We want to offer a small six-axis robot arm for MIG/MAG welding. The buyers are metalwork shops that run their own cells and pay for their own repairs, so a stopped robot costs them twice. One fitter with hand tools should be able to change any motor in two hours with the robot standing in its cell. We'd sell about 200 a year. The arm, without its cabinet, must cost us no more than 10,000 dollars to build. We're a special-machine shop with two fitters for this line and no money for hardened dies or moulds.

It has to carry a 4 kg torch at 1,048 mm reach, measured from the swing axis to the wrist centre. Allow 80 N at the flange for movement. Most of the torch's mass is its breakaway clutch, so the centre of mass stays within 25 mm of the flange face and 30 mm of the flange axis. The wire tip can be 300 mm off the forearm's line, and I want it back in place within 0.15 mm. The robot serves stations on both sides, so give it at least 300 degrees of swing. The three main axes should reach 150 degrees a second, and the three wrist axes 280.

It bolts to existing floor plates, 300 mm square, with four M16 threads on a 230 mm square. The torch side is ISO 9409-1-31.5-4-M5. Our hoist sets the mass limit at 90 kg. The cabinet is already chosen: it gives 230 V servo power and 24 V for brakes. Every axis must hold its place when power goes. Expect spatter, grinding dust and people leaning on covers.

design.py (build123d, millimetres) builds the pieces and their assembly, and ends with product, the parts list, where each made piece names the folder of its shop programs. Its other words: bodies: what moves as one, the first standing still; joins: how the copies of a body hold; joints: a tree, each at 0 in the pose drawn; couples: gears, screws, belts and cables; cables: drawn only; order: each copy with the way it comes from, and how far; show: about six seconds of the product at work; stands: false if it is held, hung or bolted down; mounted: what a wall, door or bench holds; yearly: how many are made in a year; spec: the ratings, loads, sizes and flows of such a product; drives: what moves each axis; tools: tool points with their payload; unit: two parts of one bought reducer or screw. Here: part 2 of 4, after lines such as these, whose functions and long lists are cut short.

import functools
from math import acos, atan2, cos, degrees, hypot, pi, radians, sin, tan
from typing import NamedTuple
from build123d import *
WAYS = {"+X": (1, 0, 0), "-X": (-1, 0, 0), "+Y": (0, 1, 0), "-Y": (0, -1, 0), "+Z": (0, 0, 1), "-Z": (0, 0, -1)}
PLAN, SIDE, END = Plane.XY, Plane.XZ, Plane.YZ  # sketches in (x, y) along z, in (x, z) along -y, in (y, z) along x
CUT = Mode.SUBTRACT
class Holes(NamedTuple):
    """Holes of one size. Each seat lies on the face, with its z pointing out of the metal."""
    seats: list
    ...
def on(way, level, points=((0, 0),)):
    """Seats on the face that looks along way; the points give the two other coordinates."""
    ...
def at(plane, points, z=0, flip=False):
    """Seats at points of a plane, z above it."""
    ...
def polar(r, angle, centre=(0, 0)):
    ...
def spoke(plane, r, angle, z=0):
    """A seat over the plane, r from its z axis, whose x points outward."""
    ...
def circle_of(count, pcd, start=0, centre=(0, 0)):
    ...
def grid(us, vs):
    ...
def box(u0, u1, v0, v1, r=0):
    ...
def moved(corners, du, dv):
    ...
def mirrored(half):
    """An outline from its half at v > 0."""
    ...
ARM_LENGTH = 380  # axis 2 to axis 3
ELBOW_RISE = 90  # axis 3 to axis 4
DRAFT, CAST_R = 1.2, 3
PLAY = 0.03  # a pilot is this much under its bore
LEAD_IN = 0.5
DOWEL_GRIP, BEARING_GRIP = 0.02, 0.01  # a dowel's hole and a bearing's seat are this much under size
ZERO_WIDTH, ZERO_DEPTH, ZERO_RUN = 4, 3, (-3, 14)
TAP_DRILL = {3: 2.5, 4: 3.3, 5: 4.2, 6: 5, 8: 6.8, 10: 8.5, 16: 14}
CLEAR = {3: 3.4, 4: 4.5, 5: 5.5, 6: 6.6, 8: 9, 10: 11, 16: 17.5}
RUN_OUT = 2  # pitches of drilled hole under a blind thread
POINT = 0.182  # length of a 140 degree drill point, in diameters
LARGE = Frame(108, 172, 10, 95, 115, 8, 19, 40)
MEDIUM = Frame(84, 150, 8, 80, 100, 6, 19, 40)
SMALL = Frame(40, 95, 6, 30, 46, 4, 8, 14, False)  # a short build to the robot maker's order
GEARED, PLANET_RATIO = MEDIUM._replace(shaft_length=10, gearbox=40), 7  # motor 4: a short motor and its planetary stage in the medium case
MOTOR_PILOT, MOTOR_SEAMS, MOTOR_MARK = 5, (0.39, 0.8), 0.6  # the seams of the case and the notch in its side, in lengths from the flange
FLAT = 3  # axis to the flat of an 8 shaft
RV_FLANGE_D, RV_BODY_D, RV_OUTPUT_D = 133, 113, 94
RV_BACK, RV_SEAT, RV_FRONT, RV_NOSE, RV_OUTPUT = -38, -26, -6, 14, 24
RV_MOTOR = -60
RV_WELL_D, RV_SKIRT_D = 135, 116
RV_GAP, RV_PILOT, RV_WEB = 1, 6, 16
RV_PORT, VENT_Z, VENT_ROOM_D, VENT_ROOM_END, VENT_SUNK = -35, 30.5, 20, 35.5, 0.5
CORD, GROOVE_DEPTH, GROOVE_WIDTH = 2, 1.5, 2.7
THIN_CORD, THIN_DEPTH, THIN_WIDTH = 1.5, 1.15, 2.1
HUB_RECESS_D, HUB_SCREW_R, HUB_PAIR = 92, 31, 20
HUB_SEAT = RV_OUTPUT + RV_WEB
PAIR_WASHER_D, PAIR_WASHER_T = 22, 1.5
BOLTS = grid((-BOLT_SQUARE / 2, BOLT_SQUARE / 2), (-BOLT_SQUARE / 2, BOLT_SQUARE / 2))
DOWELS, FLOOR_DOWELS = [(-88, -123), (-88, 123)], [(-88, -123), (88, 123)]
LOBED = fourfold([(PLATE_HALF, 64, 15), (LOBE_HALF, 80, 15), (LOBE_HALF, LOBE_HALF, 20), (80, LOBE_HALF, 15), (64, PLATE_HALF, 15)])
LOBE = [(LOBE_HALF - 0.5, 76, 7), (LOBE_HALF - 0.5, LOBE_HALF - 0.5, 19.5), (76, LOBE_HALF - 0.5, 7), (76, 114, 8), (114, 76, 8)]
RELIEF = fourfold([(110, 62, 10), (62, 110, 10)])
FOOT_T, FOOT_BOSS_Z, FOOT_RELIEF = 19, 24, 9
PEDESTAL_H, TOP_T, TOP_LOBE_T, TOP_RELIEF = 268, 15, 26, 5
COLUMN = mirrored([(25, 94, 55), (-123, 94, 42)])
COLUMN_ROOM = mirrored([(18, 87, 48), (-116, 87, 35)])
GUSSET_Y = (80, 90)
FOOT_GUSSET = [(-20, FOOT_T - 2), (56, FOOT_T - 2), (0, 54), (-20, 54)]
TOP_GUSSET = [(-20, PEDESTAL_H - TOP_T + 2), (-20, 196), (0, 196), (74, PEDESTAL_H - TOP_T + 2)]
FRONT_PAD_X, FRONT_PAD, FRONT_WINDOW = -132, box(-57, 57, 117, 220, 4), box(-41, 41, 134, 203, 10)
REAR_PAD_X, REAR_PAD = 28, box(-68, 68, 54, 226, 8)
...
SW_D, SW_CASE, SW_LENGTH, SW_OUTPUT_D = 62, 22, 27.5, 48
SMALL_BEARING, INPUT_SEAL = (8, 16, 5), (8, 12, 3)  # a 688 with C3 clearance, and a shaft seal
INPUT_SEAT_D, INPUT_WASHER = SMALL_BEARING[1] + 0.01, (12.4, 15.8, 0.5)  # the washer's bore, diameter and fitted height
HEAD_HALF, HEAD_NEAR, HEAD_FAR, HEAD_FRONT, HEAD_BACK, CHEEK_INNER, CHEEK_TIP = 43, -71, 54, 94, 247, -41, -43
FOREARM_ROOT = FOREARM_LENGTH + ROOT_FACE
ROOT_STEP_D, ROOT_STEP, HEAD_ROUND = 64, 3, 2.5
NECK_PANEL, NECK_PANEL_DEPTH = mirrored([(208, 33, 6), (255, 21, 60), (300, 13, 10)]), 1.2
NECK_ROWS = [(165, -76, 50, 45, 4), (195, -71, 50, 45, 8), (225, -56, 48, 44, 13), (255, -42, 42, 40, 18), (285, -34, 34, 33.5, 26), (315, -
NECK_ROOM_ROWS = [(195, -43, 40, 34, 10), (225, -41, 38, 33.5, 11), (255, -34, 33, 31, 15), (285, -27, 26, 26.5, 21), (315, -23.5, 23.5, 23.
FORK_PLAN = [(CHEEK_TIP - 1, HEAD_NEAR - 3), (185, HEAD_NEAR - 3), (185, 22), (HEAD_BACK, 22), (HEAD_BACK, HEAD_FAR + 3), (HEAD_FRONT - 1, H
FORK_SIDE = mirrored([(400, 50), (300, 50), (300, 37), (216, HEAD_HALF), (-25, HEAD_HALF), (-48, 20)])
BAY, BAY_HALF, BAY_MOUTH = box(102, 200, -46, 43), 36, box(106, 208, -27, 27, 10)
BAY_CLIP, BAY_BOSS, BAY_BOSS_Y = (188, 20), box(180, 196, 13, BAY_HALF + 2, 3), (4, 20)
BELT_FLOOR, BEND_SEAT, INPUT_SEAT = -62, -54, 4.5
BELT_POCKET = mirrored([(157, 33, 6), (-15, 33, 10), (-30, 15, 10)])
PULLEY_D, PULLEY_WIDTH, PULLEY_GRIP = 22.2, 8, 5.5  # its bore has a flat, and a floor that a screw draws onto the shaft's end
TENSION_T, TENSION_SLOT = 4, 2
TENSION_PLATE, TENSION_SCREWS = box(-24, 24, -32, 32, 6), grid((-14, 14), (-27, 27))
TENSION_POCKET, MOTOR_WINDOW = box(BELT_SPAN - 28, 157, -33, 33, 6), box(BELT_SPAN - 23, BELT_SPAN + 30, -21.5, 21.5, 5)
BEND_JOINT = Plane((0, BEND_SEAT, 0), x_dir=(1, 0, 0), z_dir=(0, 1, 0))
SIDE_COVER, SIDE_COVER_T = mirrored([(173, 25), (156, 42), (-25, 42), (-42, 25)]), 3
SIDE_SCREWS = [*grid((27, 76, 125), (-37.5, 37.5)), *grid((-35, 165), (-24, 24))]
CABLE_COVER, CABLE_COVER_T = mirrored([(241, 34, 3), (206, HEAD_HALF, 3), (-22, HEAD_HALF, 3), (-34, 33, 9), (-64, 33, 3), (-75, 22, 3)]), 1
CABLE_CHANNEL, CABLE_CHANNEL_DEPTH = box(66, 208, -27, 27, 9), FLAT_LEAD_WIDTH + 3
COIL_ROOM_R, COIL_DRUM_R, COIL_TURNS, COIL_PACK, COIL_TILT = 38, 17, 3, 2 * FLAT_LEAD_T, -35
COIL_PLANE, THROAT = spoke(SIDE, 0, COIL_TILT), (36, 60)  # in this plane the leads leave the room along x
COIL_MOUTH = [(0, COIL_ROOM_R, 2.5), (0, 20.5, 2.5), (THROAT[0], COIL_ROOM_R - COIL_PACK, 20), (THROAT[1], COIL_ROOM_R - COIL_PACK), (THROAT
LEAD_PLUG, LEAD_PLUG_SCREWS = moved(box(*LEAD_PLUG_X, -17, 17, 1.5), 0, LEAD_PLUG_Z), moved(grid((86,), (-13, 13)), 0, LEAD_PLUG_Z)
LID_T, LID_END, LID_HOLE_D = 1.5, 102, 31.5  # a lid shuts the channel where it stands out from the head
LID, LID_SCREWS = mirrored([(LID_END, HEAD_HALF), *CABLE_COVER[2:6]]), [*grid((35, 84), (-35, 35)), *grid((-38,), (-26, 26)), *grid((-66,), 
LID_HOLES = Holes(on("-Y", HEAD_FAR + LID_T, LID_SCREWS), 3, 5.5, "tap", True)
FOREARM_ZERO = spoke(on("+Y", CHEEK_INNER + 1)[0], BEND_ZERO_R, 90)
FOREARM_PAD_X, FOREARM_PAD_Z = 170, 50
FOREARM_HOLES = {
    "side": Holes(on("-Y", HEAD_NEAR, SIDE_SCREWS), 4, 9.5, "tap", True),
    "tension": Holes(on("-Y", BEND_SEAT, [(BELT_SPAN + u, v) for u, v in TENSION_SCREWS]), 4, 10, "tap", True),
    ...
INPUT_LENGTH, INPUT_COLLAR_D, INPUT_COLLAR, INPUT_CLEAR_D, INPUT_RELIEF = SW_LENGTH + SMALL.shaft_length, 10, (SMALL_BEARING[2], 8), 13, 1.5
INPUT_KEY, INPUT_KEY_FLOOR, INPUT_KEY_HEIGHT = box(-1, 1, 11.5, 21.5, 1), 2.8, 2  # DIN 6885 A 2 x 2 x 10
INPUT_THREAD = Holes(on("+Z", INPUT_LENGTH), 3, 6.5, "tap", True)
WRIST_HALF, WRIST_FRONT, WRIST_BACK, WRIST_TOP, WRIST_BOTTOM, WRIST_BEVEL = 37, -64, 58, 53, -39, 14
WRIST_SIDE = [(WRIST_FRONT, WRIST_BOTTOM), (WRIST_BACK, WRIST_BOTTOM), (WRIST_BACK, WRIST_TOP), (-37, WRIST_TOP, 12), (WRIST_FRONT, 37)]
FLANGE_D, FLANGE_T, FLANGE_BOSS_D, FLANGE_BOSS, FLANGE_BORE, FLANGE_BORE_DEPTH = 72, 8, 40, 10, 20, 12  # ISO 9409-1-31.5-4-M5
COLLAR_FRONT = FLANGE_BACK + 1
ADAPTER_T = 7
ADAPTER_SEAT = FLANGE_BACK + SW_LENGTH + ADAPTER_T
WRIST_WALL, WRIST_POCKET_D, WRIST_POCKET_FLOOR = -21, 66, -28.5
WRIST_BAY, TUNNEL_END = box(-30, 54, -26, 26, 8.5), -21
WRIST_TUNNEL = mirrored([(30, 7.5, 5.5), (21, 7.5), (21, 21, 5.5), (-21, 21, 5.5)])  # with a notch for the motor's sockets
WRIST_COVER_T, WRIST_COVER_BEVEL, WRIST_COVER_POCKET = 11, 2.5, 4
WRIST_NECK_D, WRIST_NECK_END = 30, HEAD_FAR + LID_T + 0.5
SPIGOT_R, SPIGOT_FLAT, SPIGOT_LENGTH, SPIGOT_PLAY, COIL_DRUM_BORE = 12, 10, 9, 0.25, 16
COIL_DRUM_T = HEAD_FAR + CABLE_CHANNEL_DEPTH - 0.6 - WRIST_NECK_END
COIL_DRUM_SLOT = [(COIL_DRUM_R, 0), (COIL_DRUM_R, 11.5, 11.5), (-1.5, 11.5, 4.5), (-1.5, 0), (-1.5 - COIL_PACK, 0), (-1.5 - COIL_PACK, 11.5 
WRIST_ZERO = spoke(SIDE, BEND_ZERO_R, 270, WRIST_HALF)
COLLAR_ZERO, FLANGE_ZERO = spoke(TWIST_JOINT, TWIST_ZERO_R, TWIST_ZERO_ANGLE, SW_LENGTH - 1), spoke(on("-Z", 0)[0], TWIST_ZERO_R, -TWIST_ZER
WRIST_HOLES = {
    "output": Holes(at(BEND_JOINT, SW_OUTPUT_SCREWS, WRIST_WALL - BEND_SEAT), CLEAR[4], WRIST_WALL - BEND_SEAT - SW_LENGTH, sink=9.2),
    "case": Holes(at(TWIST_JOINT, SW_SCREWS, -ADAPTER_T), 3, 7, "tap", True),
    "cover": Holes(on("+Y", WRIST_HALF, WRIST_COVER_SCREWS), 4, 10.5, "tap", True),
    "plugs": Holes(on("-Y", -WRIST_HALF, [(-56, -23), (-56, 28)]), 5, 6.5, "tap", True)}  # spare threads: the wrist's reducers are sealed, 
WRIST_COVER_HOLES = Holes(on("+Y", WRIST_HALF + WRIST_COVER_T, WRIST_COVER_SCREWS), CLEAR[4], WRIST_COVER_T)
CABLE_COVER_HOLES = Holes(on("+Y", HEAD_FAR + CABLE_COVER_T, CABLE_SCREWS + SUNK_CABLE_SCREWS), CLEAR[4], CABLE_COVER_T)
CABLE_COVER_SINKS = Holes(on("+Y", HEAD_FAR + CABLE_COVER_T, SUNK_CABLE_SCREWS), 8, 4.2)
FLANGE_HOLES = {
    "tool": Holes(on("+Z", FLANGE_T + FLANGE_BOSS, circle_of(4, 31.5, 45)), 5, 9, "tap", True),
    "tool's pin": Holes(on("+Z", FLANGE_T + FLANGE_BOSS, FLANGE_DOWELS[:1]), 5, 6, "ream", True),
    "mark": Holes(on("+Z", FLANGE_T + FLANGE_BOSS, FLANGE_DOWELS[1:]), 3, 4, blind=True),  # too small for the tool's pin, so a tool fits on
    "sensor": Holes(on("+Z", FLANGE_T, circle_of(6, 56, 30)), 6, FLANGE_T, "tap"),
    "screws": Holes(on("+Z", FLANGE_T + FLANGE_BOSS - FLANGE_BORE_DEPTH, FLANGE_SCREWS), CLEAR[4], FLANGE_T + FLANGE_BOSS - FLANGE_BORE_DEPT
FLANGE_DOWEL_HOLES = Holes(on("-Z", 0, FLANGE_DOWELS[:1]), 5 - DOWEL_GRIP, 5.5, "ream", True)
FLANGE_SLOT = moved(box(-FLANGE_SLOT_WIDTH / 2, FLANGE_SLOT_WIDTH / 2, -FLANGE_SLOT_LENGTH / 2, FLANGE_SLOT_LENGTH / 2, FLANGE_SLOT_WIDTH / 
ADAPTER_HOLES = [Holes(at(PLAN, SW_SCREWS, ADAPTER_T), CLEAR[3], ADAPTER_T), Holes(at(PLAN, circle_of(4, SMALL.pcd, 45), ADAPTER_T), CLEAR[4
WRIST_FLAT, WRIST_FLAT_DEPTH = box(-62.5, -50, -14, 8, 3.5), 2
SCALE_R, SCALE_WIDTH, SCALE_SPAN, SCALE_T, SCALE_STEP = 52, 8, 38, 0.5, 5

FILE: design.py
# ---------------------------------------------------------------- features

def outline(corners):
    """A face through corners (u, v) or (u, v, radius). It runs to the left, whichever way they are listed."""
    if sum(a[0] * b[1] - a[1] * b[0] for a, b in zip(corners, [*corners[1:], corners[0]])) < 0:
        corners = corners[::-1]
    points, runs = [Vector(c[0], c[1]) for c in corners], []
    for k, (p, corner) in enumerate(zip(points, corners)):
        r = corner[2] if len(corner) > 2 else 0
        back, ahead = (points[k - 1] - p).normalized(), (points[(k + 1) % len(points)] - p).normalized()
        half = radians(back.get_angle(ahead)) / 2
        runs.append((p + back * r / tan(half), p + (back + ahead).normalized() * r * (1 / sin(half) - 1), p + ahead * r / tan(half)) if r else (p,))
    edges = []
    for run, following in zip(runs, runs[1:] + runs[:1]):
        edges += [Edge.make_three_point_arc(*run)] if len(run) == 3 else []
        edges += [Edge.make_line(run[-1], following[0])] if (run[-1] - following[0]).length > 1e-6 else []
    return Face(Wire(edges))


def disc(d, centre=(0, 0)):
    return Face(Wire.make_circle(d / 2, Plane((*centre, 0))))


def prism(plane, shape, start, end, taper=0, mode=Mode.ADD):
    """Extrudes an outline from start to end along the plane's z; with taper it narrows toward end."""
    face = outline(shape) if isinstance(shape, list) else shape.face()
    if not taper:
        return extrude(plane.offset(start) * face, amount=end - start, dir=plane.z_dir, mode=mode)
    solid = Solid.extrude_taper(face if face.normal_at().Z > 0 else -face, (0, 0, abs(end - start)), taper)
    return add(plane.offset(start) * (solid if end > start else solid.mirror(PLAN)), mode=mode)


def turned(plane, profile, mode=Mode.ADD):
    """Revolves an outline in (radius, z) about the plane's z."""
    section = Plane(plane.origin, x_dir=plane.x_dir, z_dir=-plane.y_dir) * outline(profile)
    return revolve(section, Axis(plane.origin, plane.z_dir), mode=mode)


def rod(plane, d, start, end, bore=0, taper=0, mode=Mode.ADD):
    return turned(plane, [(bore / 2, start), (d / 2, start), (d / 2 - abs(end - start) * tan(radians(taper)), end), (bore / 2, end)], mode)


def bore(plane, d, mouth, floor, lead=LEAD_IN, corner=0):
    """A seat with a lead-in at its mouth."""
    way = 1 if floor > mouth else -1
    turned(plane, [(0, mouth), (d / 2 + lead, mouth), (d / 2, mouth + way * lead), (d / 2, floor, corner), (0, floor)], CUT)


def pilot_drill(row):
    """Diameter and full-diameter depth of the drill that goes first."""
    if row.kind == "tap":
        return row.d - row.fine if row.fine else TAP_DRILL[row.d], row.depth + row.blind * RUN_OUT * row.pitch
    return (round(row.d - (0.2 if row.d < 13 else 0.5), 1), row.depth + row.blind) if row.kind == "ream" else (row.d, row.depth)


def drill(*rows):
    for row in rows:
        d, depth = pilot_drill(row)
        r, sink = row.d / 2, row.sink / 2
        mouth = [(0, 0), (sink, 0), (r, r - sink)] if sink else [(0, 0), (r, 0)]
        foot = [(d / 2, -row.depth), (d / 2, -depth), (0, -depth - POINT * d)] if row.blind else [(0, -row.depth)]
        tool = Solid.revolve(SIDE * outline(list(dict.fromkeys([*mouth, (r, -row.depth), *foot]))), 360, Axis.Z)
        add([tool.moved(seat.location) for seat in row.seats], mode=CUT)


def pierce(plane, d, points, start, end):
    add([Solid.make_cylinder(d / 2, end - start, seat) for seat in at(plane, points, start)], mode=CUT)


def groove(plane, d, z):
    """An O-ring's groove in a pilot of diameter d."""
    rod(plane, d + 1, z - GROOVE_WIDTH / 2, z + GROOVE_WIDTH / 2, d - 2 * GROOVE_DEPTH, mode=CUT)


def face_groove(plane, bore_d, face, floor):
    """The groove of a thin O-ring in a flat face."""
    rod(plane, bore_d + THIN_CORD + THIN_WIDTH, face, floor, bore_d + THIN_CORD - THIN_WIDTH, mode=CUT)


def zero_slots(*seats):
    for seat in seats:
        prism(seat, slot(ZERO_RUN[1] - ZERO_RUN[0], ZERO_WIDTH, (sum(ZERO_RUN) / 2, 0)), -ZERO_DEPTH, 0, mode=CUT)


def blend(part, way, level, r):
    """Fillets the roots of all that stands on the flat faces which look along way at that level."""
    normal, k = Vector(WAYS[way]), "XYZ".index(way[1])
    faces = [f for f in part.faces().filter_by(GeomType.PLANE) if f.normal_at().dot(normal) > 0.9999 and abs(tuple(f.center())[k] - level) < 0.001]
    fillet([e for e in ShapeList(faces).edges() if any(part.is_inside(e @ 0.5 + (normal + normal.cross(e % 0.5) * side) * 0.2) for side in (-1, 1))], r)


def hexagon(across):
    return circle_of(6, across / cos(radians(30)))


def flatted(d):
    """The section of a small shaft with its flat."""
    return disc(d) & outline(box(-d, FLAT + d / 2 - SMALL.shaft / 2, -d, d))


def reducer_seat(joint, frame):
    """The well, pilot bore and motor bore of a cycloidal joint."""
    bore(joint, RV_WELL_D, 0, RV_SEAT)
    bore(joint, RV_BODY_D, RV_SEAT, RV_BACK - 1)
    bore(joint, frame.pilot, RV_MOTOR, RV_BACK - 1)


def carrier_seat(joint, outside):
    """The skirt, pilot, screw recess and vent room of a hub that a reducer's carrier turns."""
    bore(joint, RV_SKIRT_D, RV_GAP, RV_OUTPUT - RV_PILOT)
    bore(joint, RV_OUTPUT_D, RV_OUTPUT - RV_PILOT, RV_OUTPUT)
    bore(joint, HUB_RECESS_D, outside, HUB_SEAT)
    rod(joint, VENT_ROOM_D, RV_OUTPUT, VENT_ROOM_END, mode=CUT)


def gear(teeth, shift):
    """The outline of a spur gear, with a tooth on +x."""
    pitch, angle = MODULE * teeth / 2, radians(20)
    base, root, tip = pitch * cos(angle), pitch + MODULE * (shift - 1.25), pitch + MODULE * (shift + 1)
    involute = lambda r: tan(acos(min(base / r, 1))) - acos(min(base / r, 1))
    half = lambda r: degrees((MODULE * (pi / 2 + 2 * shift * tan(angle)) - BACKLASH) / (2 * pitch) + involute(pitch) - involute(r))
    low = max(base, root)
    edges = []
    for k in range(teeth):
        middle = 360 * k / teeth
        rise, fall = ([polar(r, middle + s * half(r)) for r in (low, (low + tip) / 2, tip)] for s in (-1, 1))
        feet = [polar(root, middle - half(root)), polar(root, middle + half(root))]
        edges += [Edge.make_three_point_arc(*rise), Edge.make_line(rise[2], fall[2]), Edge.make_three_point_arc(*fall[::-1]), Edge.make_line(feet[1], polar(root, middle + 360 / teeth - half(root)))]
        edges += [Edge.make_line(feet[0], rise[0]), Edge.make_line(fall[0], feet[1])] if low > root else []
    return Face(Wire(edges))


def quarter(centre, r, t, start):
    """The section of a square bend in sheet."""
    inner, outer = ([polar(q, start + a, centre) for a in (0, 45, 90)] for q in (r, r + t))
    face = Face(Wire([Edge.make_three_point_arc(*outer), Edge.make_line(outer[2], inner[2]), Edge.make_three_point_arc(*inner[::-1]), Edge.make_line(inner[0], outer[0])]))
    return face if face.normal_at().Z > 0 else -face


# ---------------------------------------------------------------- castings

@functools.cache
def pedestal_outside():
    top = PEDESTAL_H - TOP_T
    with BuildPart() as p:
        prism(PLAN, LOBED, FOOT_T, 0, DRAFT)
        fillet(p.edges().group_by(Axis.Z)[-1], 3)
        prism(PLAN, LOBED, top, PEDESTAL_H, DRAFT)
        prism(PLAN, COLUMN, FOOT_T - 4, top + 1)
        loft([PLAN.offset(FOOT_T - 1) * outline(mirrored([(100, 104, 60), (-121, 104, 30)])), PLAN.offset(FOOT_T + 6) * outline(mirrored([(22, 92, 55), (-120, 92, 42)]))])
        for quadrant in range(4):
            prism(PLAN.rotated((0, 0, 90 * quadrant)), LOBE, top + 1, PEDESTAL_H - TOP_LOBE_T, DRAFT)
        for seat in at(PLAN, BOLTS):
            turned(seat, [(0, FOOT_T - 4), (19.5, FOOT_T - 4), (18.5, FOOT_BOSS_Z), (0, FOOT_BOSS_Z)])
        for seat in at(PLAN, FLOOR_DOWELS):
            rod(seat, 19, FOOT_T - 4, FOOT_BOSS_Z, taper=8)
        for side in (-1, 1):
            prism(SIDE, FOOT_GUSSET, side * GUSSET_Y[0], side * GUSSET_Y[1])
            prism(SIDE, TOP_GUSSET, side * GUSSET_Y[0], side * GUSSET_Y[1])
        prism(END, FRONT_PAD, -110, FRONT_PAD_X)
        prism(END, REAR_PAD, 0, REAR_PAD_X)
    return p.part


@functools.cache
def pedestal_room():
    with BuildPart() as p:
        prism(PLAN, RELIEF, -5, FOOT_RELIEF, 3)
        fillet(p.edges().group_by(Axis.Z)[-1], CAST_R)
        prism(PLAN, RELIEF, PEDESTAL_H + 5, PEDESTAL_H - TOP_RELIEF, 3)
        fillet(p.edges(Select.LAST).group_by(Axis.Z)[0], CAST_R)
        prism(PLAN, COLUMN_ROOM, -5, PEDESTAL_H + 5)
        prism(END, FRONT_WINDOW, -100, FRONT_PAD_X - 5)
        prism(END, REAR_WINDOW, -10, REAR_PAD_X + 5)
    return p.part


def make_pedestal():
    with BuildPart() as p:
        add(pedestal_outside())
        add(pedestal_room(), mode=CUT)
        drill(*PEDESTAL_HOLES.values())
    return p.part


@functools.cache
def base_plate_outside():
    with BuildPart() as p:
        prism(PLAN, LOBED, 0, BASE_EDGE, DRAFT)
        loft([PLAN.offset(BASE_EDGE) * outline(box(-123, 123, -123, 123, 20)), PLAN.offset(BASE_CROWN) * outline(box(-88, 88, -88, 88, 70))])
        loft([PLAN.offset(z) * outline(ribs) for z, ribs in zip((BASE_EDGE, BASE_RIB_TOP), BASE_RIBS)])
        for quadrant in range(4):
            prism(PLAN.rotated((0, 0, 90 * quadrant)), LOBE, BASE_EDGE - 1, BASE_LOBE_T, DRAFT)
        prism(PLAN, BASE_PAD, BASE_EDGE - 1, BASE_LOBE_T, 3)
        prism(PLAN, STOP_PAD, BASE_EDGE - 1, BASE_LOBE_T, 3)
        prism(BASE_BOSS_SEAT, BASE_BOSS, BASE_EDGE, BASE_BOSS_TOP, 3)
        rim = BASE_JOINT.origin.Z - RV_GAP
        turned(PLAN, [(0, BASE_CROWN - 1), (BASE_HUB_D / 2 + 8, BASE_CROWN - 1), (BASE_HUB_D / 2 + 1, BASE_CROWN + 5, 6), (BASE_HUB_D / 2, rim), (0, rim)])
    return p.part


def make_base_plate():
    with BuildPart() as p:
        add(base_plate_outside())
        carrier_seat(BASE_JOINT, BASE_JOINT.origin.Z)
        prism(PLAN, DOWEL_SLOT, 0, DOWEL_SLOT_DEPTH, mode=CUT)
        prism(PLAN, STOP_SEAT, STOP_FLOOR, BASE_LOBE_T, mode=CUT)
        zero_slots(BASE_ZERO)
        drill(*BASE_HOLES.values(), *BASE_VENT)
    return p.part


def motor_boss(frame):
    half = frame.square / 2 + MOTOR_BOSS_RIM
    return box(-half, half, -half, half, frame.square / 6)


@functools.cache
def turntable_outside():
    barrel, motor_side = at(SIDE, [SHOULDER])[0], SHOULDER_FACE + RV_MOTOR
    with BuildPart() as deck:
        prism(PLAN, DECK_PLAN, 0, DECK_Z)
        prism(SIDE, DECK_SIDE, 100, -100, mode=Mode.INTERSECT)
        prism(PLAN, motor_boss(MEDIUM), DECK_Z - 1, -RV_MOTOR, DRAFT)
    with BuildPart() as cheek:
        prism(SIDE, CHEEK, CHEEK_BACK, CHEEK_FACE)
        chamfer(cheek.edges().group_by(Axis.Y)[0].filter_by(lambda e: e.center().X > -100 and e.center().Z > 5), 4)
    with BuildPart() as p:
        add(deck.part)
        add(cheek.part)
        prism(SIDE, BAND, CHEEK_BACK, BAND_FACE)
        prism(SIDE, SADDLE, CHEEK_BACK, motor_side + 3)
        turned(barrel, [(0, motor_side + 4), (BARREL_D / 2 - 19, motor_side + 4), (BARREL_D / 2 - 0.3, BARREL_TAPER, 8), (BARREL_D / 2, CHEEK_BACK), (BARREL_D / 2 - 0.3, SHOULDER_FACE - 3), (BARREL_D / 2 - 3, SHOULDER_FACE), (0, SHOULDER_FACE)])
        prism(barrel, motor_boss(LARGE), BARREL_TAPER, motor_side, DRAFT)
        prism(PLAN, moved(box(-GAUGE_HALF, GAUGE_HALF, -GAUGE_WIDTH / 2, GAUGE_WIDTH / 2), SHOULDER[0], TURNTABLE_PAD_Y), SHOULDER[1] + 40, TURNTABLE_PAD_Z)
        rod(at(PLAN, [TURNTABLE_EYE[:2]])[0], EYE_BOSS_D, SHOULDER[1] + 50, TURNTABLE_EYE[2], taper=DRAFT)
        prism(END, BRACKET_PAD, TURNTABLE_REAR - 2, TURNTABLE_REAR)
        rod(SHOULDER_FILL[0].seats[0], 18, -14, 0)
        for seat in BUFFER_SEATS:
            prism(seat, BUFFER_KEY, 0, BUFFER_T - 1, DRAFT)
            rod(seat, 24, CHEEK_BACK - CHEEK_FACE - 14, -1, taper=-DRAFT)
        rod(SHOULDER_JOINT, BARREL_D + 3, 0, BUFFER_T, taper=-3, mode=CUT)
    return p.part


def make_turntable():
    with BuildPart() as p:
        add(turntable_outside())
        prism(PLAN, SADDLE_POCKET, 0, SADDLE_POCKET_Z, mode=CUT)
        reducer_seat(SWING_JOINT, MEDIUM)
        reducer_seat(SHOULDER_JOINT, LARGE)
        zero_slots(SWING_ZERO, SHOULDER_ZERO)
        drill(*TURNTABLE_HOLES.values(), *TURNTABLE_PORTS)
    return p.part


def arm_outline():
    """Both hubs, joined by two hollow arcs."""
    half = ARM_LENGTH / 2
    sweep = (half ** 2 + ARM_WAIST ** 2 - ARM_HUB_R ** 2) / (2 * (ARM_HUB_R - ARM_WAIST))
    u, v = polar(ARM_HUB_R, degrees(atan2(half, sweep + ARM_WAIST)))
    points = [(-u, v), (0, -ARM_HUB_R), (u, v), (ARM_WAIST, half), (u, ARM_LENGTH - v), (0, ARM_LENGTH + ARM_HUB_R), (-u, ARM_LENGTH - v), (-ARM_WAIST, half), (-u, v)]
    return Face(Wire([Edge.make_three_point_arc(*points[k:k + 3]) for k in (0, 2, 4, 6)]))


def arm_side(inner, outer):
    """The arm's side view, with its inner and its outer face moved inward."""
    return [*moved(ARM_SIDE[:6], -inner, 0), *moved(ARM_SIDE[6:], outer, 0)]


@functools.cache
def upper_arm_outside():
    with BuildPart() as channel:
        prism(SIDE, CHANNEL, 170, 130, DRAFT)
        prism(END, arm_side(-20, CHANNEL_DEPTH), -80, 80, mode=CUT)
    with BuildPart() as p:
        prism(SIDE, arm_outline(), ARM_PARTING, 170, DRAFT)
        prism(SIDE, arm_outline(), ARM_PARTING, 80, DRAFT)
        prism(END, ARM_SIDE, -80, 80, mode=Mode.INTERSECT)
        outer = p.faces().filter_by(lambda f: f.normal_at().Y < -0.9)
        chamfer([e for e in outer.edges() if sum(e in f.edges() for f in outer) == 1], ARM_CHAMFER)
        add(channel.part, mode=CUT)
        for hub in (LOWER_HUB, UPPER_HUB):
            rod(hub, 2 * ARM_SKIRT_R + 1, RV_OUTPUT + 2, RV_GAP, taper=DRAFT)
        prism(SIDE, ARM_PAD, ARM_PARTING, -ARM_PAD_Y - GAUGE_WIDTH / 2 - 0.5, DRAFT)
        prism(SIDE, ARM_TAB, -ARM_PAD_Y, ELBOW_FACE + 5, DRAFT)
        for lug, tip in ARM_LUGS:
            prism(SIDE, lug, ARM_PARTING - 0.5, tip, DRAFT)
        for seat in ARM_HOLES["guide"].seats:
            rod(seat, 21, -22, 0, taper=8)
    return p.part


@functools.cache
def upper_arm_room():
    with BuildPart() as p:
        prism(SIDE, ARM_ROOM, 80, 170)
        prism(END, arm_side(ARM_WALL, ARM_WALL + CHANNEL_DEPTH), -80, 80, mode=Mode.INTERSECT)
        fillet([e for e in p.edges() if abs((e % 0.5).Y) < 0.5 and abs(e.center().X) > 20 or abs(e.center().Z - ARM_LENGTH / 2) > 110 and abs((e % 0.5).Y) < 0.5], CAST_R)
        for z in ARM_WINDOWS:
            prism(SIDE, moved(ARM_WINDOW, 0, z), 125, 175)
            rod(at(SIDE, [(0, z)])[0], ARM_VENT_D, 90, 126)
    return p.part


def make_upper_arm():
    with BuildPart() as p:
        add(upper_arm_outside())
        add(upper_arm_room(), mode=CUT)
        prism(PLAN, box(-60, 60, -130, -80), ARM_PAD_Z, ARM_PAD_Z + 5, mode=CUT)
        carrier_seat(LOWER_HUB, -ARM_LOWER_FACE - SHOULDER_FACE)
        carrier_seat(UPPER_HUB, -ARM_UPPER_FACE - ELBOW_FACE)
        zero_slots(*ARM_ZEROS)
        drill(*ARM_HOLES.values(), *ARM_VENTS[0], *ARM_VENTS[1])
    return p.part

@functools.cache
def elbow_outside():
    motor_side = ELBOW_FACE + RV_MOTOR
    with BuildPart() as drum:
        turned(ROLL_AXIS, [(0, DRUM_FRONT), (DRUM_D / 2, DRUM_FRONT), (DRUM_D / 2, DRUM_BACK, 5), (0, DRUM_BACK)])
        prism(PLAN, ELBOW_PAD, ELBOW_RISE + 70, ELBOW_PAD_Z)
        prism(END, box(DRUM_FLAT, 130, -20, 200), EAR_BACK, 0, mode=CUT)
        prism(END, EAR, DRUM_FRONT, EAR_BACK)
        prism(SIDE, ELBOW_LUG, 55, -ELBOW_LUG_Y - 4)
        prism(SIDE, HOSE_PAD, 85, -ELBOW_LUG_Y)
        rod(SIDE, 2 * ELBOW_SWEEP_R, ELBOW_SIDE, 110, taper=-3, mode=CUT)
    with BuildPart() as p:
        add(drum.part)
        rod(ROLL_AXIS, ROLL_BOSS_D, DRUM_BACK - 1, ROLL_BOSS_BACK)
        prism(SIDE, ELBOW_BLOCK, ELBOW_INNER, ELBOW_SIDE)
        prism(SIDE, ELBOW_RIB, ELBOW_INNER, -DRUM_FLAT + 1)
        prism(SIDE, ELBOW_GUSSET, ELBOW_SIDE - ELBOW_WEB, ELBOW_SIDE)
        prism(SIDE, motor_boss(MEDIUM), 40, motor_side, DRAFT)
        turned(SIDE, [(0, ELBOW_BARREL_BACK), (58, ELBOW_BARREL_BACK), (68, 33), (ELBOW_BARREL_D / 2, 52), (ELBOW_BARREL_D / 2, ELBOW_FACE - 2), (ELBOW_BARREL_D / 2 - 2, ELBOW_FACE), (0, ELBOW_FACE)])
        prism(SIDE, ELBOW_LEDGE, 64, 46, DRAFT)
        rod(ELBOW_EYE, 14, -14, 0)
        rod(ELBOW_FILL[0].seats[0], 16, -14, 0)
        prism(END, moved(box(-GAUGE_WIDTH / 2, GAUGE_WIDTH / 2, -GAUGE_HALF, GAUGE_HALF), ELBOW_GAUGE_Y, 0), 48, ELBOW_GAUGE_X)
        prism(ELBOW_BUFFER_SEAT, ELBOW_KEY, 0, ELBOW_BUFFER_T, DRAFT)
        for pocket in ELBOW_POCKETS:
            prism(END, pocket, DRUM_BACK + 4, EAR_BACK + 2, 2, mode=CUT)
        for way, level in (("+X", EAR_BACK + 2), ("+Y", -ELBOW_BARREL_BACK), ("+Y", ELBOW_WEB - ELBOW_SIDE)):
            blend(p.part, way, level, CAST_R)
    return p.part


def make_elbow_housing():
    with BuildPart() as p:
        add(elbow_outside())
        reducer_seat(ELBOW_JOINT, MEDIUM)
        bore(ROLL_AXIS, CHAMBER_D, DRUM_FRONT, CHAMBER_FLOOR)
        rod(at(END, [PINION])[0], PINION_POCKET_D, DRUM_FRONT, EAR_BACK, mode=CUT)
        rod(ROLL_AXIS, ROLL_SHOULDER_D, CHAMBER_FLOOR, ROLL_BOSS_BACK, mode=CUT)
        bore(ROLL_AXIS, ROLL_OD - BEARING_GRIP, CHAMBER_FLOOR, ROLL_BEARINGS[0] + ROLL_WIDTH)
        bore(ROLL_AXIS, ROLL_OD - BEARING_GRIP, ROLL_BOSS_BACK, ROLL_BEARINGS[1])
        zero_slots(ELBOW_ZERO)
        drill(*ELBOW_HOLES.values(), *ELBOW_PORTS)
    return p.part


def neck(rows, draft):
    """A loft along x through rounded sections, whose sides lean in from the middle plane."""
    sections = []
    for x, near, far, half, r in rows:
        lean = half * tan(radians(draft))
        sections.append(END.offset(x) * outline(mirrored([(far, 0), (far - lean, half, r), (near + lean, half, r), (near, 0)]) if draft else box(near, far, -half, half, r)))
    return Solid.make_loft([s.outer_wire() for s in sections])


@functools.cache
def forearm_outside():
    shell = neck(NECK_ROWS, DRAFT)
    with BuildPart() as panel:
        prism(SIDE, NECK_PANEL, 15, 90)
        add(Pos(0, NECK_PANEL_DEPTH) * shell, mode=CUT)
    with BuildPart() as p:
        prism(PLAN, FORK_PLAN, 0, HEAD_HALF, DRAFT)
        prism(PLAN, FORK_PLAN, 0, -HEAD_HALF, DRAFT)
        fillet([e for e in p.edges() if abs(e.center().Z) > HEAD_HALF - 0.1 and 0 < e.center().X < HEAD_FRONT + 1 and e.center().Y > CHEEK_INNER - 1], HEAD_ROUND)
        add(shell)
        add(panel.part, mode=CUT)
        prism(SIDE, FORK_SIDE, -80, 90, mode=Mode.INTERSECT)
        prism(PLAN, moved(box(-GAUGE_HALF - 0.5, GAUGE_HALF + 0.5, -GAUGE_WIDTH / 2 - 0.5, GAUGE_WIDTH / 2 + 0.5, 1), FOREARM_PAD_X, 0), HEAD_HALF - 3, FOREARM_PAD_Z, DRAFT)
        rod(END, ROOT_STEP_D, FOREARM_ROOT - ROOT_T - ROOT_STEP, FOREARM_ROOT)
        rod(END, ROOT_D, FOREARM_ROOT - ROOT_T, FOREARM_ROOT)
    return p.part


@functools.cache
def forearm_room():
    with BuildPart() as p:
        prism(PLAN, BAY, -BAY_HALF, BAY_HALF)
        fillet(p.edges(), 5)
        add(neck(NECK_ROOM_ROWS, 0))
        rod(END, ROOT_BORE, NECK_ROOM_ROWS[-1][0], FOREARM_ROOT + 5)
        prism(SIDE, BAY_MOUTH, -25, -HEAD_FAR - 10)
        prism(SIDE, BAY_BOSS, -BAY_BOSS_Y[0], -BAY_BOSS_Y[1], mode=CUT)
    return p.part


ROOT_FIT = (ROOT_PILOT_D - PLAY) / 2
ROOT_OUTSIDE = [(ROOT_FIT - LEAD_IN, FOREARM_ROOT), (ROOT_FIT, FOREARM_ROOT - LEAD_IN), (ROOT_FIT, FOREARM_ROOT - ROOT_PILOT), (ROOT_D / 2, FOREARM_ROOT - ROOT_PILOT)]


def make_forearm():
    with BuildPart() as p:
        add(forearm_outside())
        add(forearm_room(), mode=CUT)
        prism(SIDE, box(-60, 260, -60, 60), -HEAD_NEAR, 90, mode=CUT)
        prism(SIDE, box(80, 260, -60, 60), -HEAD_FAR, -70, mode=CUT)
        prism(SIDE, BELT_POCKET, -HEAD_NEAR, -BELT_FLOOR, mode=CUT)
        prism(SIDE, TENSION_POCKET, -BELT_FLOOR, -BEND_SEAT, mode=CUT)
        prism(SIDE, MOTOR_WINDOW, -BEND_SEAT, 40, mode=CUT)
        rod(BEND_JOINT, SW_D, 0, 20, mode=CUT)
        bore(BEND_JOINT, INPUT_SEAT_D, 0, -INPUT_SEAT, 0.3)
        bore(BEND_JOINT, INPUT_SEAL[1], BELT_FLOOR - BEND_SEAT, -INPUT_SEAT, 0.3)
        turned(END, [*ROOT_OUTSIDE, (ROOT_D / 2, FOREARM_ROOT)], CUT)
        zero_slots(FOREARM_ZERO)
        drill(*FOREARM_HOLES.values())
    return p.part


# ---------------------------------------------------------------- milled pieces

def make_wrist_body():
    with BuildPart() as p:
        prism(SIDE, WRIST_SIDE, -WRIST_HALF, WRIST_HALF)
        prism(END, [(-WRIST_HALF, WRIST_TOP - WRIST_BEVEL), (-WRIST_HALF + WRIST_BEVEL, WRIST_TOP), (-WRIST_HALF, WRIST_TOP)], WRIST_FRONT, WRIST_BACK, mode=CUT)
        rod(END, FLANGE_D, WRIST_FRONT, COLLAR_FRONT)
        bore(END, SW_D, COLLAR_FRONT, ADAPTER_SEAT)
        prism(END, WRIST_TUNNEL, ADAPTER_SEAT, TUNNEL_END, mode=CUT)
        prism(SIDE, WRIST_BAY, -WRIST_HALF, -WRIST_WALL, mode=CUT)
        rod(SIDE, WRIST_POCKET_D, WRIST_HALF, -WRIST_POCKET_FLOOR, mode=CUT)
        bore(SIDE, SW_OUTPUT_D, -WRIST_POCKET_FLOOR, -BEND_SEAT - SW_LENGTH)
        rod(BEND_JOINT, INPUT_CLEAR_D, SW_LENGTH, SW_LENGTH + INPUT_RELIEF, mode=CUT)
        prism(SIDE, WRIST_FLAT, WRIST_HALF, WRIST_HALF - WRIST_FLAT_DEPTH, mode=CUT)
        zero_slots(WRIST_ZERO, COLLAR_ZERO)
        drill(*WRIST_HOLES.values())
    return p.part


WRIST_COVER_ROOM = box(-22, 44, -26, 26, 8)
WRIST_COVER_FACE, WRIST_COVER_FLOOR = WRIST_HALF + WRIST_COVER_T, WRIST_HALF + WRIST_COVER_POCKET


def spigot(play=0):
    """The section of the drum's spigot, and of its socket in the wrist cover's neck."""
    r, flat = SPIGOT_R - play, SPIGOT_FLAT - play
    return [(-r, -r, r), (flat, -r, 8 - play), (flat, r, 8 - play), (-r, r, r)]


def make_wrist_cover():
    with BuildPart() as p:
        prism(SIDE, WRIST_SIDE, -WRIST_HALF, -WRIST_COVER_FACE)
        chamfer(p.edges().group_by(Axis.Y)[-1], WRIST_COVER_BEVEL)
        rod(SIDE, WRIST_NECK_D, -WRIST_COVER_FACE, -WRIST_NECK_END)
        prism(SIDE, WRIST_COVER_ROOM, -WRIST_HALF, -WRIST_COVER_FLOOR, mode=CUT)
        prism(SIDE, spigot(), -WRIST_HALF, -WRIST_NECK_END, mode=CUT)
        drill(WRIST_COVER_HOLES)
    return p.part


LID_SEAT = box(-90, LID_END, -55, 55, 9)


def make_cable_cover():
    with BuildPart() as p:
        prism(SIDE, CABLE_COVER, -HEAD_FAR, -HEAD_FAR - CABLE_COVER_T)
        prism(SIDE, LID_SEAT, -HEAD_FAR, -HEAD_FAR - LID_T, mode=CUT)
        prism(SIDE, CABLE_CHANNEL, -HEAD_FAR, -HEAD_FAR - CABLE_CHANNEL_DEPTH, mode=CUT)
        rod(SIDE, 2 * COIL_ROOM_R, -HEAD_FAR, -HEAD_FAR - CABLE_CHANNEL_DEPTH, mode=CUT)
        prism(COIL_PLANE, COIL_MOUTH, -HEAD_FAR, -HEAD_FAR - CABLE_CHANNEL_DEPTH, mode=CUT)
        drill(CABLE_COVER_HOLES, CABLE_COVER_SINKS, LID_HOLES)
    return p.part


def make_lead_drum():
    """It stands on the neck's end, at z = 0, and reaches toward -z; its spigot points along z."""
    with BuildPart() as p:
        prism(PLAN, spigot(SPIGOT_PLAY), 0, SPIGOT_LENGTH)
        chamfer(p.edges().group_by(Axis.Z)[-1], 0.8)
        rod(PLAN, 2 * COIL_DRUM_R, -COIL_DRUM_T, 0)
        rod(PLAN, COIL_DRUM_BORE, -COIL_DRUM_T, SPIGOT_LENGTH, mode=CUT)
        prism(PLAN, COIL_DRUM_SLOT, -COIL_DRUM_T, 0, mode=CUT)
    return p.part


MOTOR_PLATE_FLOOR, PLATE_RING_D = MOTOR_PLATE_T - MOTOR_PILOT - 0.5, PLATE_RING + 2 * THIN_CORD


def make_motor_plate():
    with BuildPart() as p:
        prism(PLAN, MOTOR_PLATE, 0, MOTOR_PLATE_T)
        bore(PLAN, MEDIUM.pilot, MOTOR_PLATE_T, MOTOR_PLATE_FLOOR, 0.8)
        rod(PLAN, MOTOR_PLATE_HOLE, 0, MOTOR_PLATE_T, mode=CUT)
        rod(PLAN, PLATE_RING_D, 0, THIN_DEPTH, mode=CUT)
        drill(*MOTOR_PLATE_HOLES.values())
    return p.part


BUFFER_HOLE = Holes(on("+Z", BUFFER_T), BUFFER_SLEEVE_D, BUFFER_T)


def make_shoulder_buffer():
    with BuildPart() as p:
        prism(PLAN, SHOULDER_BUFFER, 0, BUFFER_T)
        drill(BUFFER_HOLE)
    return p.part


def make_elbow_buffer():
    with BuildPart() as p:
        prism(PLAN, ELBOW_BUFFER, 0, ELBOW_BUFFER_T)
        prism(PLAN, ELBOW_KEY, 0, ELBOW_BUFFER_T, mode=CUT)
    return p.part


# ---------------------------------------------------------------- turned pieces, about z

C = LEAD_IN
FLANGE_TOP, FLANGE_PILOT = FLANGE_T + FLANGE_BOSS, FLANGE_BOSS_D - 0.02  # h8
FLANGE_OUTSIDE = [(FLANGE_D / 2 - C, 0), (FLANGE_D / 2, C), (FLANGE_D / 2, FLANGE_T - C), (FLANGE_D / 2 - C, FLANGE_T), (FLANGE_PILOT / 2, FLANGE_T), (FLANGE_PILOT / 2, FLANGE_TOP - C), (FLANGE_PILOT / 2 - C, FLANGE_TOP)]


def make_tool_flange():
    with BuildPart() as p:
        turned(PLAN, [(0, 0), *FLANGE_OUTSIDE, (0, FLANGE_TOP)])
        bore(PLAN, FLANGE_BORE, FLANGE_TOP, FLANGE_TOP - FLANGE_BORE_DEPTH)
        prism(PLAN, FLANGE_SLOT, 0, FLANGE_DOWEL_HOLES.depth, mode=CUT)
        zero_slots(FLANGE_ZERO)
        drill(*FLANGE_HOLES.values(), FLANGE_DOWEL_HOLES)
    return p.part


ROLL_HUB_LENGTH, ROLL_HUB_SHOULDER, ROLL_THREAD, WHEEL_SEAT = ROLL_HUB_BACK - ROOT_FACE, ROLL_BEARINGS[0] - ROOT_FACE, 11, (WHEEL_SEAT_D - PLAY) / 2
# The journal is ground m5 under the front bearing, and js5 behind it, where the nut slides the rear bearing's ring to set the pair
FRONT_SEAT, FRONT_SEAT_END = (ROLL_BORE + BEARING_GRIP) / 2, ROLL_HUB_SHOULDER + ROLL_WIDTH
ROLL_JOURNAL = [(ROLL_BORE / 2, FRONT_SEAT_END + 1), (FRONT_SEAT, FRONT_SEAT_END), (FRONT_SEAT, ROLL_HUB_SHOULDER)]
ROLL_HUB_OUTSIDE = [(ROLL_BORE / 2 - 1, ROLL_HUB_LENGTH), (ROLL_BORE / 2, ROLL_HUB_LENGTH - 1), *ROLL_JOURNAL, (ROLL_HUB_SHOULDER_D / 2, ROLL_HUB_SHOULDER), (ROLL_HUB_SHOULDER_D / 2, ROLL_HUB_FLANGE),
                    (WHEEL_SEAT - C, ROLL_HUB_FLANGE), (WHEEL_SEAT, ROLL_HUB_FLANGE - C), (WHEEL_SEAT, TRACK[1], TRACK_ROOT_R)]
TRACK_OUTSIDE = [(TRACK_D / 2, TRACK[1]), (TRACK_D / 2, TRACK[0] + TRACK_LEAD[1]), (TRACK_D / 2 - TRACK_LEAD[0], TRACK[0])]


def make_roll_hub():
    with BuildPart() as p:
        turned(PLAN, [(0, ROLL_HUB_LENGTH), *ROLL_HUB_OUTSIDE, *TRACK_OUTSIDE, (0, TRACK[0])])
        bore(PLAN, ROOT_PILOT_D, TRACK[0], 0, corner=TRACK_ROOT_R)
        bore(PLAN, ROLL_HUB_BORE, ROLL_HUB_LENGTH, 0, 1)
        drill(*ROLL_HUB_HOLES.values())
    return p.part


WHEEL_TIP, SPLIT_BORE = MODULE * (WHEEL_TEETH / 2 + 1 - SHIFT), WHEEL_SEAT_D + 0.02


def make_roll_wheel():
    with BuildPart() as p:
        prism(PLAN, gear(WHEEL_TEETH, -SHIFT), *WHEEL_RIM)
        bore(PLAN, WHEEL_SEAT_D, WHEEL_RIM[0], ROLL_HUB_FLANGE)
        rod(PLAN, WHEEL_BORE, *WHEEL_RIM, mode=CUT)
        for seat in SPRING_SEATS:
            prism(seat, WHEEL_POCKET, 0, SPRING_POCKET_DEPTH, mode=CUT)
        drill(WHEEL_HOLES, WHEEL_COUNTERBORES, WHEEL_PIN_HOLE)
    return p.part


def make_split_wheel():
    with BuildPart() as p:
        prism(PLAN, gear(WHEEL_TEETH, -SHIFT), *SPLIT_RIM)
        bore(PLAN, SPLIT_BORE, *SPLIT_RIM)
        for seat in SPRING_SEATS:
            prism(seat, SPLIT_POCKET, 0, -SPRING_POCKET_DEPTH, mode=CUT)
        drill(SPLIT_PIN_HOLE, SPLIT_SPANNER_HOLES)
    return p.part


def make_wheel_spring():
    with BuildPart() as p:
        rod(PLAN, SPRING_D, 0, SPRING_FITTED, SPRING_D - 2 * SPRING_WIRE)
    return p.part


def taper_r(depth):
    """The radius of the pinion's taper, so deep in the motor's shaft."""
    return (PINION_SHANK - PINION_TAPER * depth) / 2


PINION_TIP, PINION_MOUTH = MODULE * (PINION_TEETH / 2 + 1 + SHIFT), EAR_BACK + MOTOR_PLATE_T - GEARED.shaft_length - ROOT_FACE
PINION_END = PINION_MOUTH + PINION_GRIP
PINION_NOSE = [(PINION_TIP - PINION_LEAD[0], PINION_RIM[0]), (PINION_TIP, PINION_RIM[0] + PINION_LEAD[1])]
PINION_CONE = [(taper_r(z - PINION_MOUTH), z) for z in (PINION_RIM[1], PINION_END - C)]
PINION_GAPS = [spoke(PLAN, POINTING_R, 360 * (k + 0.5) / PINION_TEETH, PINION_RIM[0]) for k in range(PINION_TEETH)]
POINTING_RUN = PINION_TIP + 1 - POINTING_R


def pointing():
    """What a pointed cutter takes as it ramps out along x."""
    flare, depth = tan(radians(POINTING_ANGLE / 2)), POINTING_SLOPE * POINTING_RUN
    half = depth * flare / (1 - (POINTING_SLOPE * flare) ** 2) ** 0.5
    with BuildPart() as p:
        loft([END.offset(POINTING_RUN) * outline([(-half, 0), (half, 0), (0, depth)]), Vertex(0, 0, 0)])
    return p.part


def make_roll_pinion():
    vee = pointing()
    with BuildPart() as p:
        prism(PLAN, gear(PINION_TEETH, SHIFT), *PINION_RIM)
        turned(PLAN, [*PINION_NOSE, (PINION_TIP + 1, PINION_NOSE[1][1]), (PINION_TIP + 1, PINION_RIM[0])], CUT)
        add([vee.moved(gap.location) for gap in PINION_GAPS], mode=CUT)
        turned(PLAN, [(0, PINION_RIM[1]), *PINION_CONE, (PINION_CONE[1][0] - C, PINION_END), (0, PINION_END)])
        prism(PLAN, box(PINION_FLAT - 0.1, 7, -7, 7), PINION_END - PINION_TANG, PINION_END, mode=CUT)
        rod(PLAN, CLEAR[4], PINION_RIM[0], PINION_END, mode=CUT)
    return p.part


CARRIER_FIT = (CHAMBER_D - CARRIER_PLAY) / 2  # the chamber's bore centres the seal on the bearings, within 0.1
CARRIER_OUTSIDE = [(CARRIER_D / 2, SEAL_T), (CARRIER_D / 2, CARRIER_PILOT), (CARRIER_FIT - C, CARRIER_PILOT), (CARRIER_FIT, CARRIER_PILOT - C), (CARRIER_FIT, 0)]


def make_seal_carrier():
    with BuildPart() as p:
        turned(PLAN, [(0, SEAL_T), *CARRIER_OUTSIDE, (0, 0)])
        bore(PLAN, SEAL_OD, SEAL_T, 0)
        drill(SEAL_HOLES)
    return p.part


SLEEVE_FIT, SLEEVE_BARB, SLEEVE_NECK = ROLL_HUB_BORE - 0.1, ROLL_HUB_BORE + 0.8, ROLL_HUB_LENGTH + 0.3
SLEEVE_LENGTH = SLEEVE_NECK + 3
SLEEVE_NOSE = [(SLEEVE_BARB / 2, SLEEVE_NECK + 0.8), (SLEEVE_BARB / 2 - 0.8, SLEEVE_LENGTH)]
SLEEVE_OUTSIDE = [(SLEEVE_COLLAR[0] / 2, -SLEEVE_COLLAR[1]), (SLEEVE_COLLAR[0] / 2, 0), (SLEEVE_FIT / 2, 0), (SLEEVE_FIT / 2, SLEEVE_NECK), (SLEEVE_BARB / 2, SLEEVE_NECK), *SLEEVE_NOSE]


def make_cable_sleeve():
    """Its barbed nose is slit into four fingers, which a hand pinches to take it out."""
    with BuildPart() as p:
        turned(PLAN, [(0, -SLEEVE_COLLAR[1]), *SLEEVE_OUTSIDE, (0, SLEEVE_LENGTH)])
        bore(PLAN, SLEEVE_BORE, -SLEEVE_COLLAR[1], SLEEVE_LENGTH, SLEEVE_MOUTH)
        bore(PLAN, SLEEVE_BORE, SLEEVE_LENGTH, SLEEVE_NECK)
        for angle in (0, 90):
            prism(spoke(PLAN, 0, angle), box(-SLEEVE_BARB, SLEEVE_BARB, -SLEEVE_SLIT / 2, SLEEVE_SLIT / 2), SLEEVE_LENGTH - SLEEVE_FINGER, SLEEVE_LENGTH, mode=CUT)
    return p.part


INPUT_D = SMALL_BEARING[0]  # ground js5: 4 um tight in the bearings' thin inner rings
INPUT_OUTSIDE = [(INPUT_D / 2 - C, 0), (INPUT_D / 2, C), (INPUT_D / 2, INPUT_COLLAR[0]), (INPUT_COLLAR_D / 2, INPUT_COLLAR[0]), (INPUT_COLLAR_D / 2, INPUT_COLLAR[1]), (INPUT_D / 2, INPUT_COLLAR[1]),
                 (INPUT_D / 2, INPUT_LENGTH - C), (INPUT_D / 2 - C, INPUT_LENGTH)]
INPUT_FLAT_FROM = INPUT_LENGTH - PULLEY_GRIP - 0.3


def make_input_shaft():
    with BuildPart() as p:
        turned(PLAN, [(0, 0), *INPUT_OUTSIDE, (0, INPUT_LENGTH)])
        prism(PLAN, box(FLAT, 6, -6, 6), INPUT_FLAT_FROM, INPUT_LENGTH, mode=CUT)
        prism(END, INPUT_KEY, INPUT_KEY_FLOOR, 6, mode=CUT)
        drill(INPUT_THREAD)
    return p.part


ADAPTER_OUTSIDE = [((SW_D - PLAY) / 2 - C, 0), ((SW_D - PLAY) / 2, C), ((SW_D - PLAY) / 2, ADAPTER_T)]


def make_motor_adapter():
    with BuildPart() as p:
        turned(PLAN, [(0, 0), *ADAPTER_OUTSIDE, (0, ADAPTER_T)])
        bore(PLAN, SMALL.pilot, 0, ADAPTER_T)
        drill(*ADAPTER_HOLES)
    return p.part

def make_buffer_ring():
    with BuildPart() as p:
        rod(PLAN, STOP_RING[1], 0, STOP_RING[2], STOP_RING[0])
    return p.part


def make_spacer():
    with BuildPart() as p:
        rod(PLAN, SPACER_D, 0, SPACER_LENGTH, CLEAR[5])
    return p.part


# ---------------------------------------------------------------- sheet pieces

def slot(length, d, centre=(0, 0)):
    return moved(box(-(length + d) / 2, (length + d) / 2, -d / 2, d / 2, d / 2), *centre)


def rounds(d, points):
    return [disc(d, p) for p in points]


def pierced(shape, holes):
    """A flat outline less its holes."""
    faces = [outline(s) if isinstance(s, list) else s for s in (shape, *holes)]
    return Face(faces[0].outer_wire(), [f.outer_wire() for f in faces[1:]])


def sheet(face, t, *holes):
    with BuildPart() as p:
        prism(PLAN, face, 0, t)
        drill(*holes)
    return p.part


def sector(inner, outer, span):
    rim, hollow = ([polar(r, a * span / 2) for a in (-1, 0, 1)] for r in (outer, inner))
    return Face(Wire([Edge.make_three_point_arc(*rim), Edge.make_line(rim[2], hollow[2]), Edge.make_three_point_arc(*hollow[::-1]), Edge.make_line(hollow[0], rim[0])]))


CONNECTOR_FLAT = pierced(REAR_PAD, [moved(CONNECTOR_CUTOUT, 0, CONNECTOR_Z), disc(GLAND_HOLE, (0, GLAND_Z)), *rounds(CLEAR[5], REAR_SCREWS),
                                    *rounds(CLEAR[4], moved(CONNECTOR_SCREWS, 0, CONNECTOR_Z)), *rounds(STANDOFF_D, moved(BOARD_SCREWS, 0, BOARD_Z))])
RING_FLAT = pierced(disc(DRUM_D), [disc(RING_HOLE_D), *rounds(CLEAR[4], RING_SCREWS + SEAL_SCREWS)])
SIDE_FLAT = pierced(SIDE_COVER, rounds(CLEAR[4], SIDE_SCREWS))
GUIDE_FLAT = pierced(GUIDE, [*rounds(CLEAR[5], GUIDE_SCREWS), *rounds(3.5, GUIDE_TIES)])
GAUGE_FLAT = pierced(box(-GAUGE_HALF, GAUGE_HALF, -GAUGE_WIDTH / 2, GAUGE_WIDTH / 2, 1), rounds(CLEAR[6], grid((-GAUGE_PITCH / 2, GAUGE_PITCH / 2), (0,))))
GASKET_FLAT = pierced(disc(DRUM_D - 1), [disc(SEAL_OD + 1), *rounds(CLEAR[4], RING_SCREWS + SEAL_SCREWS)])
LID_FLAT = pierced(LID, [disc(LID_HOLE_D), *rounds(CLEAR[3], LID_SCREWS + LEAD_PLUG_SCREWS)])
TENSION_FLAT = pierced(TENSION_PLATE, [disc(SMALL.pilot + 0.2), *rounds(CLEAR[4], circle_of(4, SMALL.pcd, 45)), *[slot(2 * TENSION_SLOT, CLEAR[4], p) for p in TENSION_SCREWS]])
PAIR = [polar(HUB_SCREW_R, s * HUB_PAIR) for s in (-1, 1)]
PAIR_FLAT = pierced(moved(box(-PAIR_WASHER_D / 2, PAIR_WASHER_D / 2, PAIR[0][1] - PAIR_WASHER_D / 2, PAIR[1][1] + PAIR_WASHER_D / 2, PAIR_WASHER_D / 2), PAIR[0][0], 0), rounds(10.5, PAIR))
ROOT_RING_FLAT = pierced(sector(ROOT_RING_BORE / 2, ROOT_D / 2 - 1, 179), rounds(CLEAR[5], [polar(hypot(*ROOT_SCREWS[0]), a) for a in (-67.5, -22.5, 22.5, 67.5)]))
SCALE_FLAT = Pos(-SCALE_R, 0) * sector(SCALE_R - SCALE_WIDTH / 2, SCALE_R + SCALE_WIDTH / 2, SCALE_SPAN)
SCALE_TICKS = [[polar(r, SCALE_STEP * k, (-SCALE_R, 0)) for r in (SCALE_R - (3 if k == 0 else 0), SCALE_R + 3)] for k in range(-3, 4)]


def holder_holes(place, way):
    return [disc(CLEAR[8], place), *rounds(PEG_HOLE, [polar(HOLDER_PEGS, way + s * 90, place) for s in (-1, 1)])]


BRACKET_FLAT = pierced(BRACKET, [*rounds(3.5, BRACKET_TIES), *[h for holder in BRACKET_HOLDERS for h in holder_holes(*holder)]])
BRACKET_SCREWS = [(s.origin.Y, s.origin.Z) for s in TURNTABLE_HOLES["bracket"].seats]
HOSE_FLAT = pierced(HOSE, rounds(CLEAR[4], [*HOSE_SCREWS, (-121, 149)]))


def make_connector_plate():
    return sheet(CONNECTOR_FLAT, CONNECTOR_PLATE_T)


def make_ring_plate():
    return sheet(RING_FLAT, RING_T)


def make_side_cover():
    return sheet(SIDE_FLAT, SIDE_COVER_T)


def make_guide_plate():
    return sheet(GUIDE_FLAT, GUIDE_T)


def make_reference_plate():
    return sheet(GAUGE_FLAT, GAUGE_T)


def make_tension_plate():
    return sheet(TENSION_FLAT, TENSION_T)


def make_swing_stop():
    return sheet(outline(STOP), STOP_WIDTH, STOP_HOLES)


def make_pair_washer():
    return sheet(PAIR_FLAT, PAIR_WASHER_T)


def make_root_ring():
    return sheet(ROOT_RING_FLAT, ROOT_RING_T)


def make_ring_gasket():
    return sheet(GASKET_FLAT, GASKET_T)


def make_channel_lid():
    return sheet(LID_FLAT, LID_T)


def make_brake_board():
    return sheet(pierced(BOARD, rounds(3.2, BOARD_SCREWS)), BOARD_T)


def make_zero_scale():
    with BuildPart() as p:
        prism(PLAN, SCALE_FLAT, 0, SCALE_T)
        for (u0, v0), (u1, v1) in SCALE_TICKS:
            prism(PLAN, [(u0, v0 - 0.08), (u1, v1 - 0.08), (u1, v1 + 0.08), (u0, v0 + 0.08)], SCALE_T - 0.3, SCALE_T, mode=CUT)
    return p.part


def make_front_cover():
    """In (y, z), with its inner face on z = 0 and its lips turned down."""
    t, middle, half = FRONT_COVER_T, sum(FRONT_COVER_Z) / 2, (FRONT_COVER_Z[1] - FRONT_COVER_Z[0]) / 2
    corner = half + t * tan(radians(FRONT_COVER_ANGLE / 2))
    tip = polar(FRONT_COVER_LIP + t * tan(radians(FRONT_COVER_ANGLE / 2)), -FRONT_COVER_ANGLE, (corner, 0))
    lip = [(corner, 0, t), tip, polar(t, 90 - FRONT_COVER_ANGLE, tip), (2 * corner - half, t, 2 * t)]
    with BuildPart() as p:
        prism(END, moved([*lip, *[(-c[0], *c[1:]) for c in reversed(lip)]], middle, 0), -FRONT_COVER_HALF, FRONT_COVER_HALF)
        pierce(PLAN, CLEAR[5], FRONT_SCREWS, 0, t)
    return p.part


def make_conduit_bracket():
    bend_z = BRACKET_TOP - BRACKET_T - BRACKET_R
    with BuildPart() as p:
        prism(PLAN, BRACKET_FLAT, BRACKET_TOP - BRACKET_T, BRACKET_TOP)
        prism(SIDE, quarter((BRACKET_EDGE, bend_z), BRACKET_R, BRACKET_T, 90), -BRACKET_FLANGE[0], -BRACKET_FLANGE[1])
        prism(END, pierced(box(*BRACKET_FLANGE, BRACKET_FOOT, bend_z), rounds(CLEAR[6], BRACKET_SCREWS)), TURNTABLE_REAR, TURNTABLE_REAR + BRACKET_T)
    return p.part


SHELF_START = ELBOW_LUG_Y + HOSE_R


def make_hose_bracket():
    with BuildPart() as p:
        prism(SIDE, HOSE_FLAT, -ELBOW_LUG_Y, HOSE_T - ELBOW_LUG_Y)
        prism(END, quarter((SHELF_START, SHELF_EDGE), HOSE_R, HOSE_T, 90), *SHELF_X)
        prism(PLAN, box(*SHELF_X, SHELF_START, SHELF_Y), SHELF_TOP - HOSE_T, SHELF_TOP)
        drill(*SHELF_HOLES)
    return p.part


# ---------------------------------------------------------------- bought units: motors (shaft along z, flange on z = 0)

def motor_inside(frame):
    """Diameter of the room, then the stretches of stator, brake and resolver along z."""
    length = frame.length
    return round(0.66 * frame.square), (-0.16 * length - frame.gearbox, -0.54 * length), (-0.58 * length, -0.76 * length), (-0.86 * length, -0.94 * length)


def journal(frame):
    return frame.shaft + (1 if frame.shaft > 10 else 0)


def motor_bearings(frame):
    """Outer diameter, width and the bearings' places: the rotor's two, then those of a gearbox's output."""
    width = frame.length // 14
    return 2 * journal(frame), width, (-2 - width - frame.gearbox, -0.77 * frame.length - width, *[-k * (2 + width) for k in (1, 2) if frame.gearbox])


PLANETS = (motor_bearings(GEARED)[2][-1] - 1, -GEARED.gearbox)  # their room along z
SUN_D = motor_inside(GEARED)[0] // (PLANET_RATIO - 1)
